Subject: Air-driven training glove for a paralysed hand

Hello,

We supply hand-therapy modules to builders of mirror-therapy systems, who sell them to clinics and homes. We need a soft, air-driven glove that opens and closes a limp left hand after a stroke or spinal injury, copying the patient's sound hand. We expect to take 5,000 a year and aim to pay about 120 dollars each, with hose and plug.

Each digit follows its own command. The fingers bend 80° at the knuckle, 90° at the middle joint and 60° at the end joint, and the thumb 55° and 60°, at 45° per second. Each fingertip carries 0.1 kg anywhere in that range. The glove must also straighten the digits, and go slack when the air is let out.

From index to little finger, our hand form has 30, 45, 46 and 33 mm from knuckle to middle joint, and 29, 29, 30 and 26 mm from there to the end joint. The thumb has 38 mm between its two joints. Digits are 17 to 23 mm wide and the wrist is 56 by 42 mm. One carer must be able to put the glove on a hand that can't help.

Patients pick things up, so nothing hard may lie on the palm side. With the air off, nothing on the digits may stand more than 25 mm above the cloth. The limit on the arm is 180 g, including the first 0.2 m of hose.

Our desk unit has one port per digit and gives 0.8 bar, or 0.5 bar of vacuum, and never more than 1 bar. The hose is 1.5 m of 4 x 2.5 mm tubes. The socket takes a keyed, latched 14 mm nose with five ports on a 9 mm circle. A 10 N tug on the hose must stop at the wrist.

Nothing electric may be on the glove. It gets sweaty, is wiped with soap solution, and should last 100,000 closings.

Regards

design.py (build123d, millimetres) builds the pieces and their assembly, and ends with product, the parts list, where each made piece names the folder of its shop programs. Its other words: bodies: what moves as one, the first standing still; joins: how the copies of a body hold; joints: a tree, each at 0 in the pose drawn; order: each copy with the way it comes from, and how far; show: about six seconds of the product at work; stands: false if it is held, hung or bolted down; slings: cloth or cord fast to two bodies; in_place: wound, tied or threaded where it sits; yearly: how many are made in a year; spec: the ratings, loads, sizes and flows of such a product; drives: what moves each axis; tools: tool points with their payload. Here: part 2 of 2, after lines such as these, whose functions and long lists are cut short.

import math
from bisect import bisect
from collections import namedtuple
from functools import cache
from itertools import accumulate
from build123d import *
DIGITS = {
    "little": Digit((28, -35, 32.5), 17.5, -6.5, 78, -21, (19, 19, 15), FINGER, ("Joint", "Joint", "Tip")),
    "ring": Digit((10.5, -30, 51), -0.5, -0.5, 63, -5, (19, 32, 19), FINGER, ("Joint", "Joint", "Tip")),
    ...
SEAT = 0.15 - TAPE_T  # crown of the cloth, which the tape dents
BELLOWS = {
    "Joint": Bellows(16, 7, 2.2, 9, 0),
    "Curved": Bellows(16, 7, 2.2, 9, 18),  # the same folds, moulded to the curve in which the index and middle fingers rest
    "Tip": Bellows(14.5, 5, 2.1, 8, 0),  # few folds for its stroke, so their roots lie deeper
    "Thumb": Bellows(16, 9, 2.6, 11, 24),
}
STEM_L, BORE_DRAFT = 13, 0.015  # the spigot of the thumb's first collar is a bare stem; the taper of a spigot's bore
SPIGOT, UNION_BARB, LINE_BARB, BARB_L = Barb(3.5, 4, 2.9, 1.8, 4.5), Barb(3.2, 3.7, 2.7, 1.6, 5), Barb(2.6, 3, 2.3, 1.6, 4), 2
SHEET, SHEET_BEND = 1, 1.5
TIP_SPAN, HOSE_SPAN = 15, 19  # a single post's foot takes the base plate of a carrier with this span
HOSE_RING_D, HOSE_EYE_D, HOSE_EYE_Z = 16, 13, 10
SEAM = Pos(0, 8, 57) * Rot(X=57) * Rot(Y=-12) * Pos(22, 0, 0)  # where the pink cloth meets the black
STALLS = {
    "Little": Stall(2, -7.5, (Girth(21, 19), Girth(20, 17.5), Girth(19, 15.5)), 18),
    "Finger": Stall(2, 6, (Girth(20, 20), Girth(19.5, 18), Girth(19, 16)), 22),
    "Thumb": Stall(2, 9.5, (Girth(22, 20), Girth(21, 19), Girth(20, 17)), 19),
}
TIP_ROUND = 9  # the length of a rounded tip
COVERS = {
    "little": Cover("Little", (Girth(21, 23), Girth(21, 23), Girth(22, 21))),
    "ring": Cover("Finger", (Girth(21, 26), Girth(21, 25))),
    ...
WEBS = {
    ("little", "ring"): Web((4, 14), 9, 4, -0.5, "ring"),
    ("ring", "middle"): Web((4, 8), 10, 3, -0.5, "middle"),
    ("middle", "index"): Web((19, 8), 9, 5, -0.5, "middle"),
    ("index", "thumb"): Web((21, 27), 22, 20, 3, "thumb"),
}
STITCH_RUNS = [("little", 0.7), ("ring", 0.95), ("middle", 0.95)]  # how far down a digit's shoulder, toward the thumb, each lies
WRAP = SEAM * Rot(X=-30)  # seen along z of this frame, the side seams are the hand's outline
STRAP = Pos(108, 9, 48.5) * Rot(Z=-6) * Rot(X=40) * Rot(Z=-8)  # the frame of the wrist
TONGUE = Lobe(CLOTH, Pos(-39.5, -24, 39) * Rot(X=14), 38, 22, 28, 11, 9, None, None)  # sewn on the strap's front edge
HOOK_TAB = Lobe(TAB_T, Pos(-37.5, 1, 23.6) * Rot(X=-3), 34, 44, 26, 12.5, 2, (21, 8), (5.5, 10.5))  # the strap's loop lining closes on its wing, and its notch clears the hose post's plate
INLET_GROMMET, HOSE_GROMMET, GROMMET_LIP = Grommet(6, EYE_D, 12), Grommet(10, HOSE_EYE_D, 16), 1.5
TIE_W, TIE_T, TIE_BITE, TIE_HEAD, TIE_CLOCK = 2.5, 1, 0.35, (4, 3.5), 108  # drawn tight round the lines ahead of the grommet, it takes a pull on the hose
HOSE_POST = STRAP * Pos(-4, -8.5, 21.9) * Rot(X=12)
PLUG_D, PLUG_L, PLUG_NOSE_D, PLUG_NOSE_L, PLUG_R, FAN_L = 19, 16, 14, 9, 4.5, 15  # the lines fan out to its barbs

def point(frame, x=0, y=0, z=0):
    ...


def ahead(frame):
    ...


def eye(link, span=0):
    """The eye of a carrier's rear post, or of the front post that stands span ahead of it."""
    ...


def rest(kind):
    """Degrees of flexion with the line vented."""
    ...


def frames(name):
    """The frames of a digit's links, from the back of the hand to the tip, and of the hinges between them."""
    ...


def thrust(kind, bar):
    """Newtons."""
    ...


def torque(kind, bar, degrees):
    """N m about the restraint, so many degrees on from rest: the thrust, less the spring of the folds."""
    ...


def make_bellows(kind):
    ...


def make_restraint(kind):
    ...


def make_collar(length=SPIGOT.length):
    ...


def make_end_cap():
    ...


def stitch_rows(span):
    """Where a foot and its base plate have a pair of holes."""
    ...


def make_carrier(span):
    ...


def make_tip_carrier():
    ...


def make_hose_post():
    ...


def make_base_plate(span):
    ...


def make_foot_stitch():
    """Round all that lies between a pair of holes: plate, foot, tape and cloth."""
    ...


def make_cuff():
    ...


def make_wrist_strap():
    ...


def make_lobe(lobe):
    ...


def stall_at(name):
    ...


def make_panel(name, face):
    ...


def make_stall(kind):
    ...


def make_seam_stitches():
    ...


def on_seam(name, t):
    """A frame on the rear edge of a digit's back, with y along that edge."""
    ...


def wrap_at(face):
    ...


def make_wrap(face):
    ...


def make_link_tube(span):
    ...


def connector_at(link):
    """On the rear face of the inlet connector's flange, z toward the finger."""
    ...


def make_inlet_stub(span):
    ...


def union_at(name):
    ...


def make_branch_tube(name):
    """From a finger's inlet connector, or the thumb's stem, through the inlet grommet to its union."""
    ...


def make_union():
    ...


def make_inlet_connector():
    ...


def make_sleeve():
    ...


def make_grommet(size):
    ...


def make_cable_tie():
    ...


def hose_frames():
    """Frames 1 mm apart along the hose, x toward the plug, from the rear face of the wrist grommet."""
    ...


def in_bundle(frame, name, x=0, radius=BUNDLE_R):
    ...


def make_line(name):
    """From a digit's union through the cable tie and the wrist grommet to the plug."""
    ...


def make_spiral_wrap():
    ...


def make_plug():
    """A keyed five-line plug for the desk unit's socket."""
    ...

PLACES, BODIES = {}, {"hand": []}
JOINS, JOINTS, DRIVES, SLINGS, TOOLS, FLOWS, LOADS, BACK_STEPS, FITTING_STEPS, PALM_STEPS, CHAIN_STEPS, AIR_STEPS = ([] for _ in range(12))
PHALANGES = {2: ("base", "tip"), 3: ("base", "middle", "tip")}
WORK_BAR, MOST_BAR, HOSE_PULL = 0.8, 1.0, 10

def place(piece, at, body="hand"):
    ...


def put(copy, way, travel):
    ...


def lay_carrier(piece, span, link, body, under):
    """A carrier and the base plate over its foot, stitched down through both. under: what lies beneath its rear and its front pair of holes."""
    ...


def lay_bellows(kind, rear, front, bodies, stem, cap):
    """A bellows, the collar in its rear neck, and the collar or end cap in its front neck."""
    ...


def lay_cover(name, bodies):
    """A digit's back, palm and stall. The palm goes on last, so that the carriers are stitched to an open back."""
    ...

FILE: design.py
def lay_digit(name):
    d, (links, joints) = DIGITS[name], frames(name)
    bodies = ["hand", *(f"{name} {length}" for length in PHALANGES[len(d.joints)])]
    back, stall = lay_cover(name, bodies)

    def cloth_at(spot):
        return hand_wrap if point(SEAM.inverse(), *spot).X > 0 else back if point(stall_at(name).inverse(), *spot).X > 0 else stall

    tapes, carriers = [place(f"{kind} restraint", at, body) for kind, at, body in zip(d.bellows, joints, bodies)], []
    FITTING_STEPS.extend(put(tape, at.z_axis.direction, 10) for tape, at in zip(tapes, joints))
    for k, (link, body, span) in enumerate(zip(links, bodies, [*d.spans, TIP_SPAN])):
        ends = [tapes[i:i + 1] if i >= 0 else [] for i in (k - 1, k)]
        under = [[*tape, cloth_at(point(link, x))] for tape, x in zip(ends, stitch_rows(span))]
        copy, steps = lay_carrier("Tip carrier" if link is links[-1] else f"Carrier {span}", span, link, body, under)
        JOINS.extend(join for layers in under if len(layers) > 1 for join in ([layers[0], copy, "glue"], [*layers, "sew"]))
        carriers.append(copy)
        FITTING_STEPS.extend(steps)

    grommet = place("Inlet grommet", eye(links[0]))
    branch = feed = place(f"{name.capitalize()} branch tube", STRAP)
    JOINS.append([grommet, carriers[0], "snap"])
    inlet_steps = [put(grommet, -ahead(eye(links[0])), 6)]
    if name != "thumb":
        feed, connector = place("Inlet stub", links[0]), place("Inlet connector", connector_at(links[0]))
        JOINS.extend([[branch, connector, "press"], [feed, connector, "press"]])
        inlet_steps[:0] = [put(feed, -ahead(links[0]), d.spans[0]), put(connector, -ahead(eye(links[0])), 15)]
    for k, ((joint, reach), kind) in enumerate(zip(d.joints.items(), d.bellows)):
        title, link, last = f"{name} {joint}", links[k + 1], k == len(d.joints) - 1
        rear, front = eye(links[k], d.spans[k]), eye(link)
        bellows, inlet, outlet = lay_bellows(kind, rear, front, bodies[k:], feed is branch, last)
        JOINS.extend([[feed, inlet, "press"], [bellows, carriers[k], "snap"], [bellows, carriers[k + 1], "snap"]])
        # With the empty digit folded away, both bare necks are pinched and snapped into their eyes. A digit's first collar and each front one go in from outside;
        # a rod pushes the others down the bellows, spigot first, into the rear neck and the tube that waits behind it.
        half_way = (front.position - rear.position).length / 2 / math.cos(math.radians(BELLOWS[kind].bend / 2)) + 0.3
        CHAIN_STEPS.extend([{"put": [bellows], "path": [list(ahead(rear) * 3), list(rear.z_axis.direction * 25)]},
                            {"put": [inlet], "path": [list(ahead(rear) * half_way), list(ahead(front) * (half_way + 10))]} if k else put(inlet, -ahead(links[0]), d.spans[0] + 6),
                            put(outlet, ahead(front), 6)])
        if not last:
            feed = place(f"Link tube {d.spans[k + 1]}", link, bodies[k + 1])
            JOINS.append([feed, outlet, "press"])
            CHAIN_STEPS.append(put(feed, ahead(link), d.spans[k + 1]))
        JOINTS.append({"name": title, "type": "hinge", "on": bodies[k], "moves": bodies[k + 1], "at": list(joints[k].position), "axis": list(-(joints[k] * Rot(X=d.sway)).y_axis.direction),
                       "range": [-rest(kind), reach - rest(kind)], "flexes": tapes[k]})
        SLINGS.append([bellows, bodies[k], bodies[k + 1]])
        # The actuator's fixed part is the restraint, which keeps its length; its moving part is the bellows, which lengthens against it.
        # The ratings hold at half the stroke, where the hand grips. Toward the full fist the folds take up most of the thrust.
        # The bellows of a digit share one pressure; how the stroke divides between them is left to the finger and to what it grips.
        rated, peak = (round(torque(kind, bar, (reach - rest(kind)) / 2), 3) for bar in (WORK_BAR, MOST_BAR))
        DRIVES.append({"joint": title, "by": [tapes[k], bellows], "rated": rated, "peak": peak, "speed": 45})
        LOADS.extend([{"in": bellows, "bar": MOST_BAR}, {"on": carriers[k + 1], "newtons": round(thrust(kind, MOST_BAR)), "way": list(ahead(front)), "at": list(front.position)}])
    CHAIN_STEPS.extend(inlet_steps)
    _, _, girths, tip = STALLS[COVERS[name].stall]
    TOOLS.append({"on": carriers[-1], "at": list(point(links[-1], TIP_ROUND - tip, 0, SEAT - girths[-1].depth)), "payload_kg": 0.1})

    union, sleeve, line = place("Union", union_at(name)), place("Sleeve", union_at(name)), place(f"{name.capitalize()} line", STRAP)
    JOINS.extend([[branch, union, "press"], [sleeve, branch, "press"], [line, union, "press"], [line, plug, "press"]])
    way = union_at(name).z_axis.direction
    AIR_STEPS.extend([{"put": [branch], "in_place": "threaded"}, put(sleeve, way, 7), put(union, way, 7)])
    # "out" is the blind end at the cap: the air leaves by the way that it came
    FLOWS.append({"of": "air", "bar": WORK_BAR, "in": list(in_bundle(hose_frames()[-1], name, LINE_BARB.length + PLUG_L, PLUG_R)), "out": list(point(eye(links[-1]), 4)), "bore": 1.5})
    return line


hand_wrap, wrap_palm, cuff = place("Hand wrap", wrap_at(1)), place("Wrap palm", wrap_at(-1)), place("Cuff", STRAP)
plug = place("Plug", hose_frames()[-1])
lines = [lay_digit(name) for name in DIGITS]
stitches = [place("Seam stitches", on_seam(*run)) for run in STITCH_RUNS]
hose_post, hose_steps = lay_carrier("Hose post", HOSE_SPAN, HOSE_POST, "hand", [[cuff], [cuff]])
hose_grommet, spiral = place("Hose grommet", HOSE_POST * Pos(0, 0, HOSE_EYE_Z)), place("Spiral wrap", STRAP)
tie = place("Cable tie", HOSE_POST * Pos(-SHEET / 2 - GROMMET_LIP, 0, HOSE_EYE_Z) * Rot(X=-TIE_CLOCK))
hook_tab, strap, tongue = place("Hook tab", STRAP * HOOK_TAB.at), place("Wrist strap", STRAP), place("Tongue", STRAP * TONGUE.at)
JOINS.extend([[wrap_palm, hand_wrap, "sew"], *[[*(f"{name.capitalize()} {word}-1" for name in pair), "sew"] for pair in WEBS for word in ("back", "palm")],
              *[[run, panel, "sew"] for run, (pair, web) in zip(stitches, WEBS.items()) for panel in (f"{pair[pair[0] == web.seam].capitalize()} back-1", hand_wrap)],
              [cuff, hand_wrap, "sew"], [cuff, wrap_palm, "sew"], [hook_tab, cuff, "sew"], [strap, cuff, "sew"], [tongue, strap, "sew"], [hose_post, cuff, "glue"],
              [hose_grommet, hose_post, "snap"], *[[tie, line, "tie"] for line in lines]])
LOADS.append({"on": hose_post, "newtons": HOSE_PULL, "way": list(-ahead(HOSE_POST)), "at": list(point(HOSE_POST, 0, 0, HOSE_EYE_Z))})

if __name__ == "__main__":
    assembly = Compound(children=[
        wrap_at(1) * make_wrap(1),  # Hand wrap-1
        wrap_at(-1) * make_wrap(-1),  # Wrap palm-1
        STRAP * make_cuff(),  # Cuff-1
        STRAP * HOOK_TAB.at * make_lobe(HOOK_TAB),  # Hook tab-1
        STRAP * make_wrist_strap(),  # Wrist strap-1
        STRAP * TONGUE.at * make_lobe(TONGUE),  # Tongue-1
        PLACES["Little back"][0] * make_panel("little", 1),  # Little back-1
        PLACES["Ring back"][0] * make_panel("ring", 1),  # Ring back-1
        PLACES["Middle back"][0] * make_panel("middle", 1),  # Middle back-1
        PLACES["Index back"][0] * make_panel("index", 1),  # Index back-1
        PLACES["Thumb back"][0] * make_panel("thumb", 1),  # Thumb back-1
        PLACES["Little palm"][0] * make_panel("little", -1),  # Little palm-1
        PLACES["Ring palm"][0] * make_panel("ring", -1),  # Ring palm-1
        PLACES["Middle palm"][0] * make_panel("middle", -1),  # Middle palm-1
        PLACES["Index palm"][0] * make_panel("index", -1),  # Index palm-1
        PLACES["Thumb palm"][0] * make_panel("thumb", -1),  # Thumb palm-1
        PLACES["Little stall"][0] * make_stall("Little"),  # Little stall-1
        *[at * make_stall("Finger") for at in PLACES["Finger stall"]],  # Finger stall
        PLACES["Thumb stall"][0] * make_stall("Thumb"),  # Thumb stall-1
        *[at * make_seam_stitches() for at in PLACES["Seam stitches"]],  # Seam stitches
        *[at * make_carrier(15) for at in PLACES["Carrier 15"]],  # Carrier 15
        *[at * make_carrier(19) for at in PLACES["Carrier 19"]],  # Carrier 19
        *[at * make_carrier(32) for at in PLACES["Carrier 32"]],  # Carrier 32
        *[at * make_tip_carrier() for at in PLACES["Tip carrier"]],  # Tip carrier
        *[at * make_base_plate(15) for at in PLACES["Base plate 15"]],  # Base plate 15
        *[at * make_base_plate(19) for at in PLACES["Base plate 19"]],  # Base plate 19
        *[at * make_base_plate(32) for at in PLACES["Base plate 32"]],  # Base plate 32
        *[at * make_foot_stitch() for at in PLACES["Foot stitch"]],  # Foot stitch
        *[at * make_bellows("Joint") for at in PLACES["Joint bellows"]],  # Joint bellows
        *[at * make_bellows("Curved") for at in PLACES["Curved bellows"]],  # Curved bellows
        *[at * make_bellows("Tip") for at in PLACES["Tip bellows"]],  # Tip bellows
        *[at * make_bellows("Thumb") for at in PLACES["Thumb bellows"]],  # Thumb bellows
        *[at * make_restraint("Joint") for at in PLACES["Joint restraint"]],  # Joint restraint
        *[at * make_restraint("Curved") for at in PLACES["Curved restraint"]],  # Curved restraint
        *[at * make_restraint("Tip") for at in PLACES["Tip restraint"]],  # Tip restraint
        *[at * make_restraint("Thumb") for at in PLACES["Thumb restraint"]],  # Thumb restraint
        *[at * make_collar() for at in PLACES["Collar"]],  # Collar
        PLACES["Stem collar"][0] * make_collar(STEM_L),  # Stem collar-1
        *[at * make_end_cap() for at in PLACES["End cap"]],  # End cap
        *[at * make_link_tube(15) for at in PLACES["Link tube 15"]],  # Link tube 15
        *[at * make_link_tube(19) for at in PLACES["Link tube 19"]],  # Link tube 19
        *[at * make_link_tube(32) for at in PLACES["Link tube 32"]],  # Link tube 32
        *[at * make_inlet_stub(19) for at in PLACES["Inlet stub"]],  # Inlet stub
        *[at * make_inlet_connector() for at in PLACES["Inlet connector"]],  # Inlet connector
        *[at * make_grommet(INLET_GROMMET) for at in PLACES["Inlet grommet"]],  # Inlet grommet
        *[at * make_union() for at in PLACES["Union"]],  # Union
        *[at * make_sleeve() for at in PLACES["Sleeve"]],  # Sleeve
        STRAP * make_branch_tube("little"),  # Little branch tube-1
        STRAP * make_branch_tube("ring"),  # Ring branch tube-1
        STRAP * make_branch_tube("middle"),  # Middle branch tube-1
        STRAP * make_branch_tube("index"),  # Index branch tube-1
        STRAP * make_branch_tube("thumb"),  # Thumb branch tube-1
        STRAP * make_line("little"),  # Little line-1
        STRAP * make_line("ring"),  # Ring line-1
        STRAP * make_line("middle"),  # Middle line-1
        STRAP * make_line("index"),  # Index line-1
        STRAP * make_line("thumb"),  # Thumb line-1
        HOSE_POST * make_hose_post(),  # Hose post-1
        PLACES["Hose grommet"][0] * make_grommet(HOSE_GROMMET),  # Hose grommet-1
        PLACES["Cable tie"][0] * make_cable_tie(),  # Cable tie-1
        STRAP * make_spiral_wrap(),  # Spiral wrap-1
        PLACES["Plug"][0] * make_plug(),  # Plug-1
    ])

PINK, BLACK, MILKY = "#ff6f94 fabric", "#14131a fabric", "#d9ddd2 plastic"
KINDS = {  # by a word of the piece's name
    "spiral wrap": {"bought": "polyethylene spiral wrap 12", "material": "LDPE", "finish": "#ebe5cf plastic", "flexible": True},
    "wrap": {"material": "fabric", "finish": BLACK},  # wrap and cuff are loop-faced neoprene
    "back": {"material": "fabric", "finish": PINK, "flexible": True},  # nylon and elastane laminate
    "palm": {"material": "fabric", "finish": PINK, "flexible": True},
    "stall": {"material": "fabric", "finish": PINK, "flexible": True},
    "restraint": {"bought": "woven polyester tape 6 x 0.5, hot-cut to length", "material": "fabric", "finish": PINK, "flexible": True},
    "foot stitch": {"bought": "bonded polyester thread, Tex 70", "material": "fabric", "finish": BLACK},
    "seam stitches": {"bought": "polyester sewing thread, Tex 30", "material": "fabric", "finish": PINK},
    "cuff": {"material": "fabric", "finish": BLACK},
    "hook tab": {"material": "fabric", "finish": "#232338 fabric"},
    "wrist strap": {"material": "fabric", "finish": PINK, "inside": BLACK},
    "tongue": {"material": "fabric", "finish": PINK},
    "base plate": {"material": "ABS", "finish": "black plastic"},
    "carrier": {"material": "stainless steel 420", "finish": "polished stainless steel"},  # spring tempered after bending
    "hose post": {"material": "stainless steel 420", "finish": "polished stainless steel"},
    "bellows": {"material": "TPU", "finish": "black rubber", "flexible": True},
    "collar": {"material": "LDPE", "finish": "black plastic"},
    "end cap": {"material": "LDPE", "finish": "black plastic"},
    "link tube": {"bought": "polyurethane air tube 5.5 x 3.5", "material": "TPU", "finish": "clear"},
    "inlet stub": {"bought": "polyurethane air tube 5.5 x 3.5", "material": "TPU", "finish": "clear"},
    "inlet connector": {"bought": "barbed straight connector 3 to 3.5", "material": "PP", "finish": "white plastic"},
    "branch tube": {"bought": "silicone air tube 5.5 x 3", "material": "silicone", "finish": "#b9c5c3 plastic"},  # translucent
    "line": {"bought": "polyurethane air tube 4 x 2.5", "material": "TPU", "finish": MILKY},
    "union": {"bought": "barbed reducing union 3 to 2.5", "material": "PP", "finish": "white plastic"},
    "sleeve": {"bought": "amber polyurethane tube 7 x 5.5", "material": "TPU", "finish": "#dcc860 plastic"},
    "inlet grommet": {"bought": "grommet 6 x 9 x 12 for 1 mm sheet", "material": "rubber EPDM", "finish": "black rubber"},
    "hose grommet": {"bought": "grommet 10 x 13 x 16 for 1 mm sheet", "material": "rubber EPDM", "finish": "black rubber"},
    "cable tie": {"bought": "cable tie 2.5 x 100, cut flush", "material": "PA6", "finish": "black plastic", "flexible": True},
    "plug": {"bought": "keyed five-line air plug for 4 x 2.5 tube, with latch groove", "material": "acetal (POM)", "finish": "white plastic"},
}


def piece_words(piece):
    words = next(words for word, words in KINDS.items() if word in piece.lower())
    return words if "bought" in words else {"folder": piece.lower().replace(" ", "_"), **words}


def grip(**shares):
    """The joints' values with each digit named at a share of its stroke: 1 is fully bent, 0 vented, -1 drawn straight. One pressure moves all its joints."""
    return {j["name"]: round(abs(share) * j["range"][share > 0], 1) for j in JOINTS if (share := shares.get(j["name"].split()[0])) is not None}


wrist_way, wrist_up = STRAP.x_axis.direction, STRAP.z_axis.direction
product = {
    "name": "Pneumatic hand rehabilitation glove",
    "yearly": 5000,  # a series product for clinics and homes, with moulded and stamped parts
    "pieces": {piece: piece_words(piece) for piece in PLACES},
    "bodies": BODIES,
    "joins": JOINS,
    "joints": JOINTS,
    "drives": DRIVES,
    "slings": SLINGS,
    "tools": TOOLS,
    # Supply: nothing on the glove is electric. The desk unit (pumps, ten valves, board, and a stop button that vents all lines) stands in a cabinet of its own.
    # It gives each of the plug's five bores +0.8 bar to bend and -0.5 bar to straighten, 1 bar at most, and measures the pressure there.
    # Each bore feeds one digit: line, union, branch tube, then collars, bellows and link tubes in series up to the end cap.
    "order": [
        {"put": [hand_wrap]}, *BACK_STEPS, *[{"put": [run], "in_place": "threaded"} for run in stitches], *FITTING_STEPS, put(wrap_palm, -WRAP.z_axis.direction, 20), *PALM_STEPS,
        {"group": "cuff", "steps": [{"put": [cuff]}, put(hook_tab, wrist_up, 20), *hose_steps, put(hose_grommet, wrist_way, 10)]}, put("@cuff", wrist_way, 30),
        *CHAIN_STEPS, *AIR_STEPS, *[{"put": [line], "in_place": "threaded"} for line in lines],
        {"put": [tie], "in_place": "tied"}, put(plug, (0, -1, 0), 10), {"put": [spiral], "in_place": "wound"}, {"put": [strap], "in_place": "wound"}, put(tongue, wrist_up, 20),
    ],
    "show": [
        {"move": grip(**dict.fromkeys(DIGITS, -1)), "seconds": 1},
        {"move": grip(little=0.6, ring=0.6, middle=0.54, index=0.62, thumb=-0.5), "seconds": 1.8},
        {"move": grip(**dict.fromkeys(DIGITS, -0.5)), "seconds": 1.4},
        {"move": grip(index=0.35, thumb=0.6), "seconds": 1.2},
        {"move": grip(**dict.fromkeys(DIGITS, 0)), "seconds": 1},
    ],
    "stands": False,  # it is worn
    "spec": {"grams": 160, "flows": FLOWS, "loads": LOADS},
}
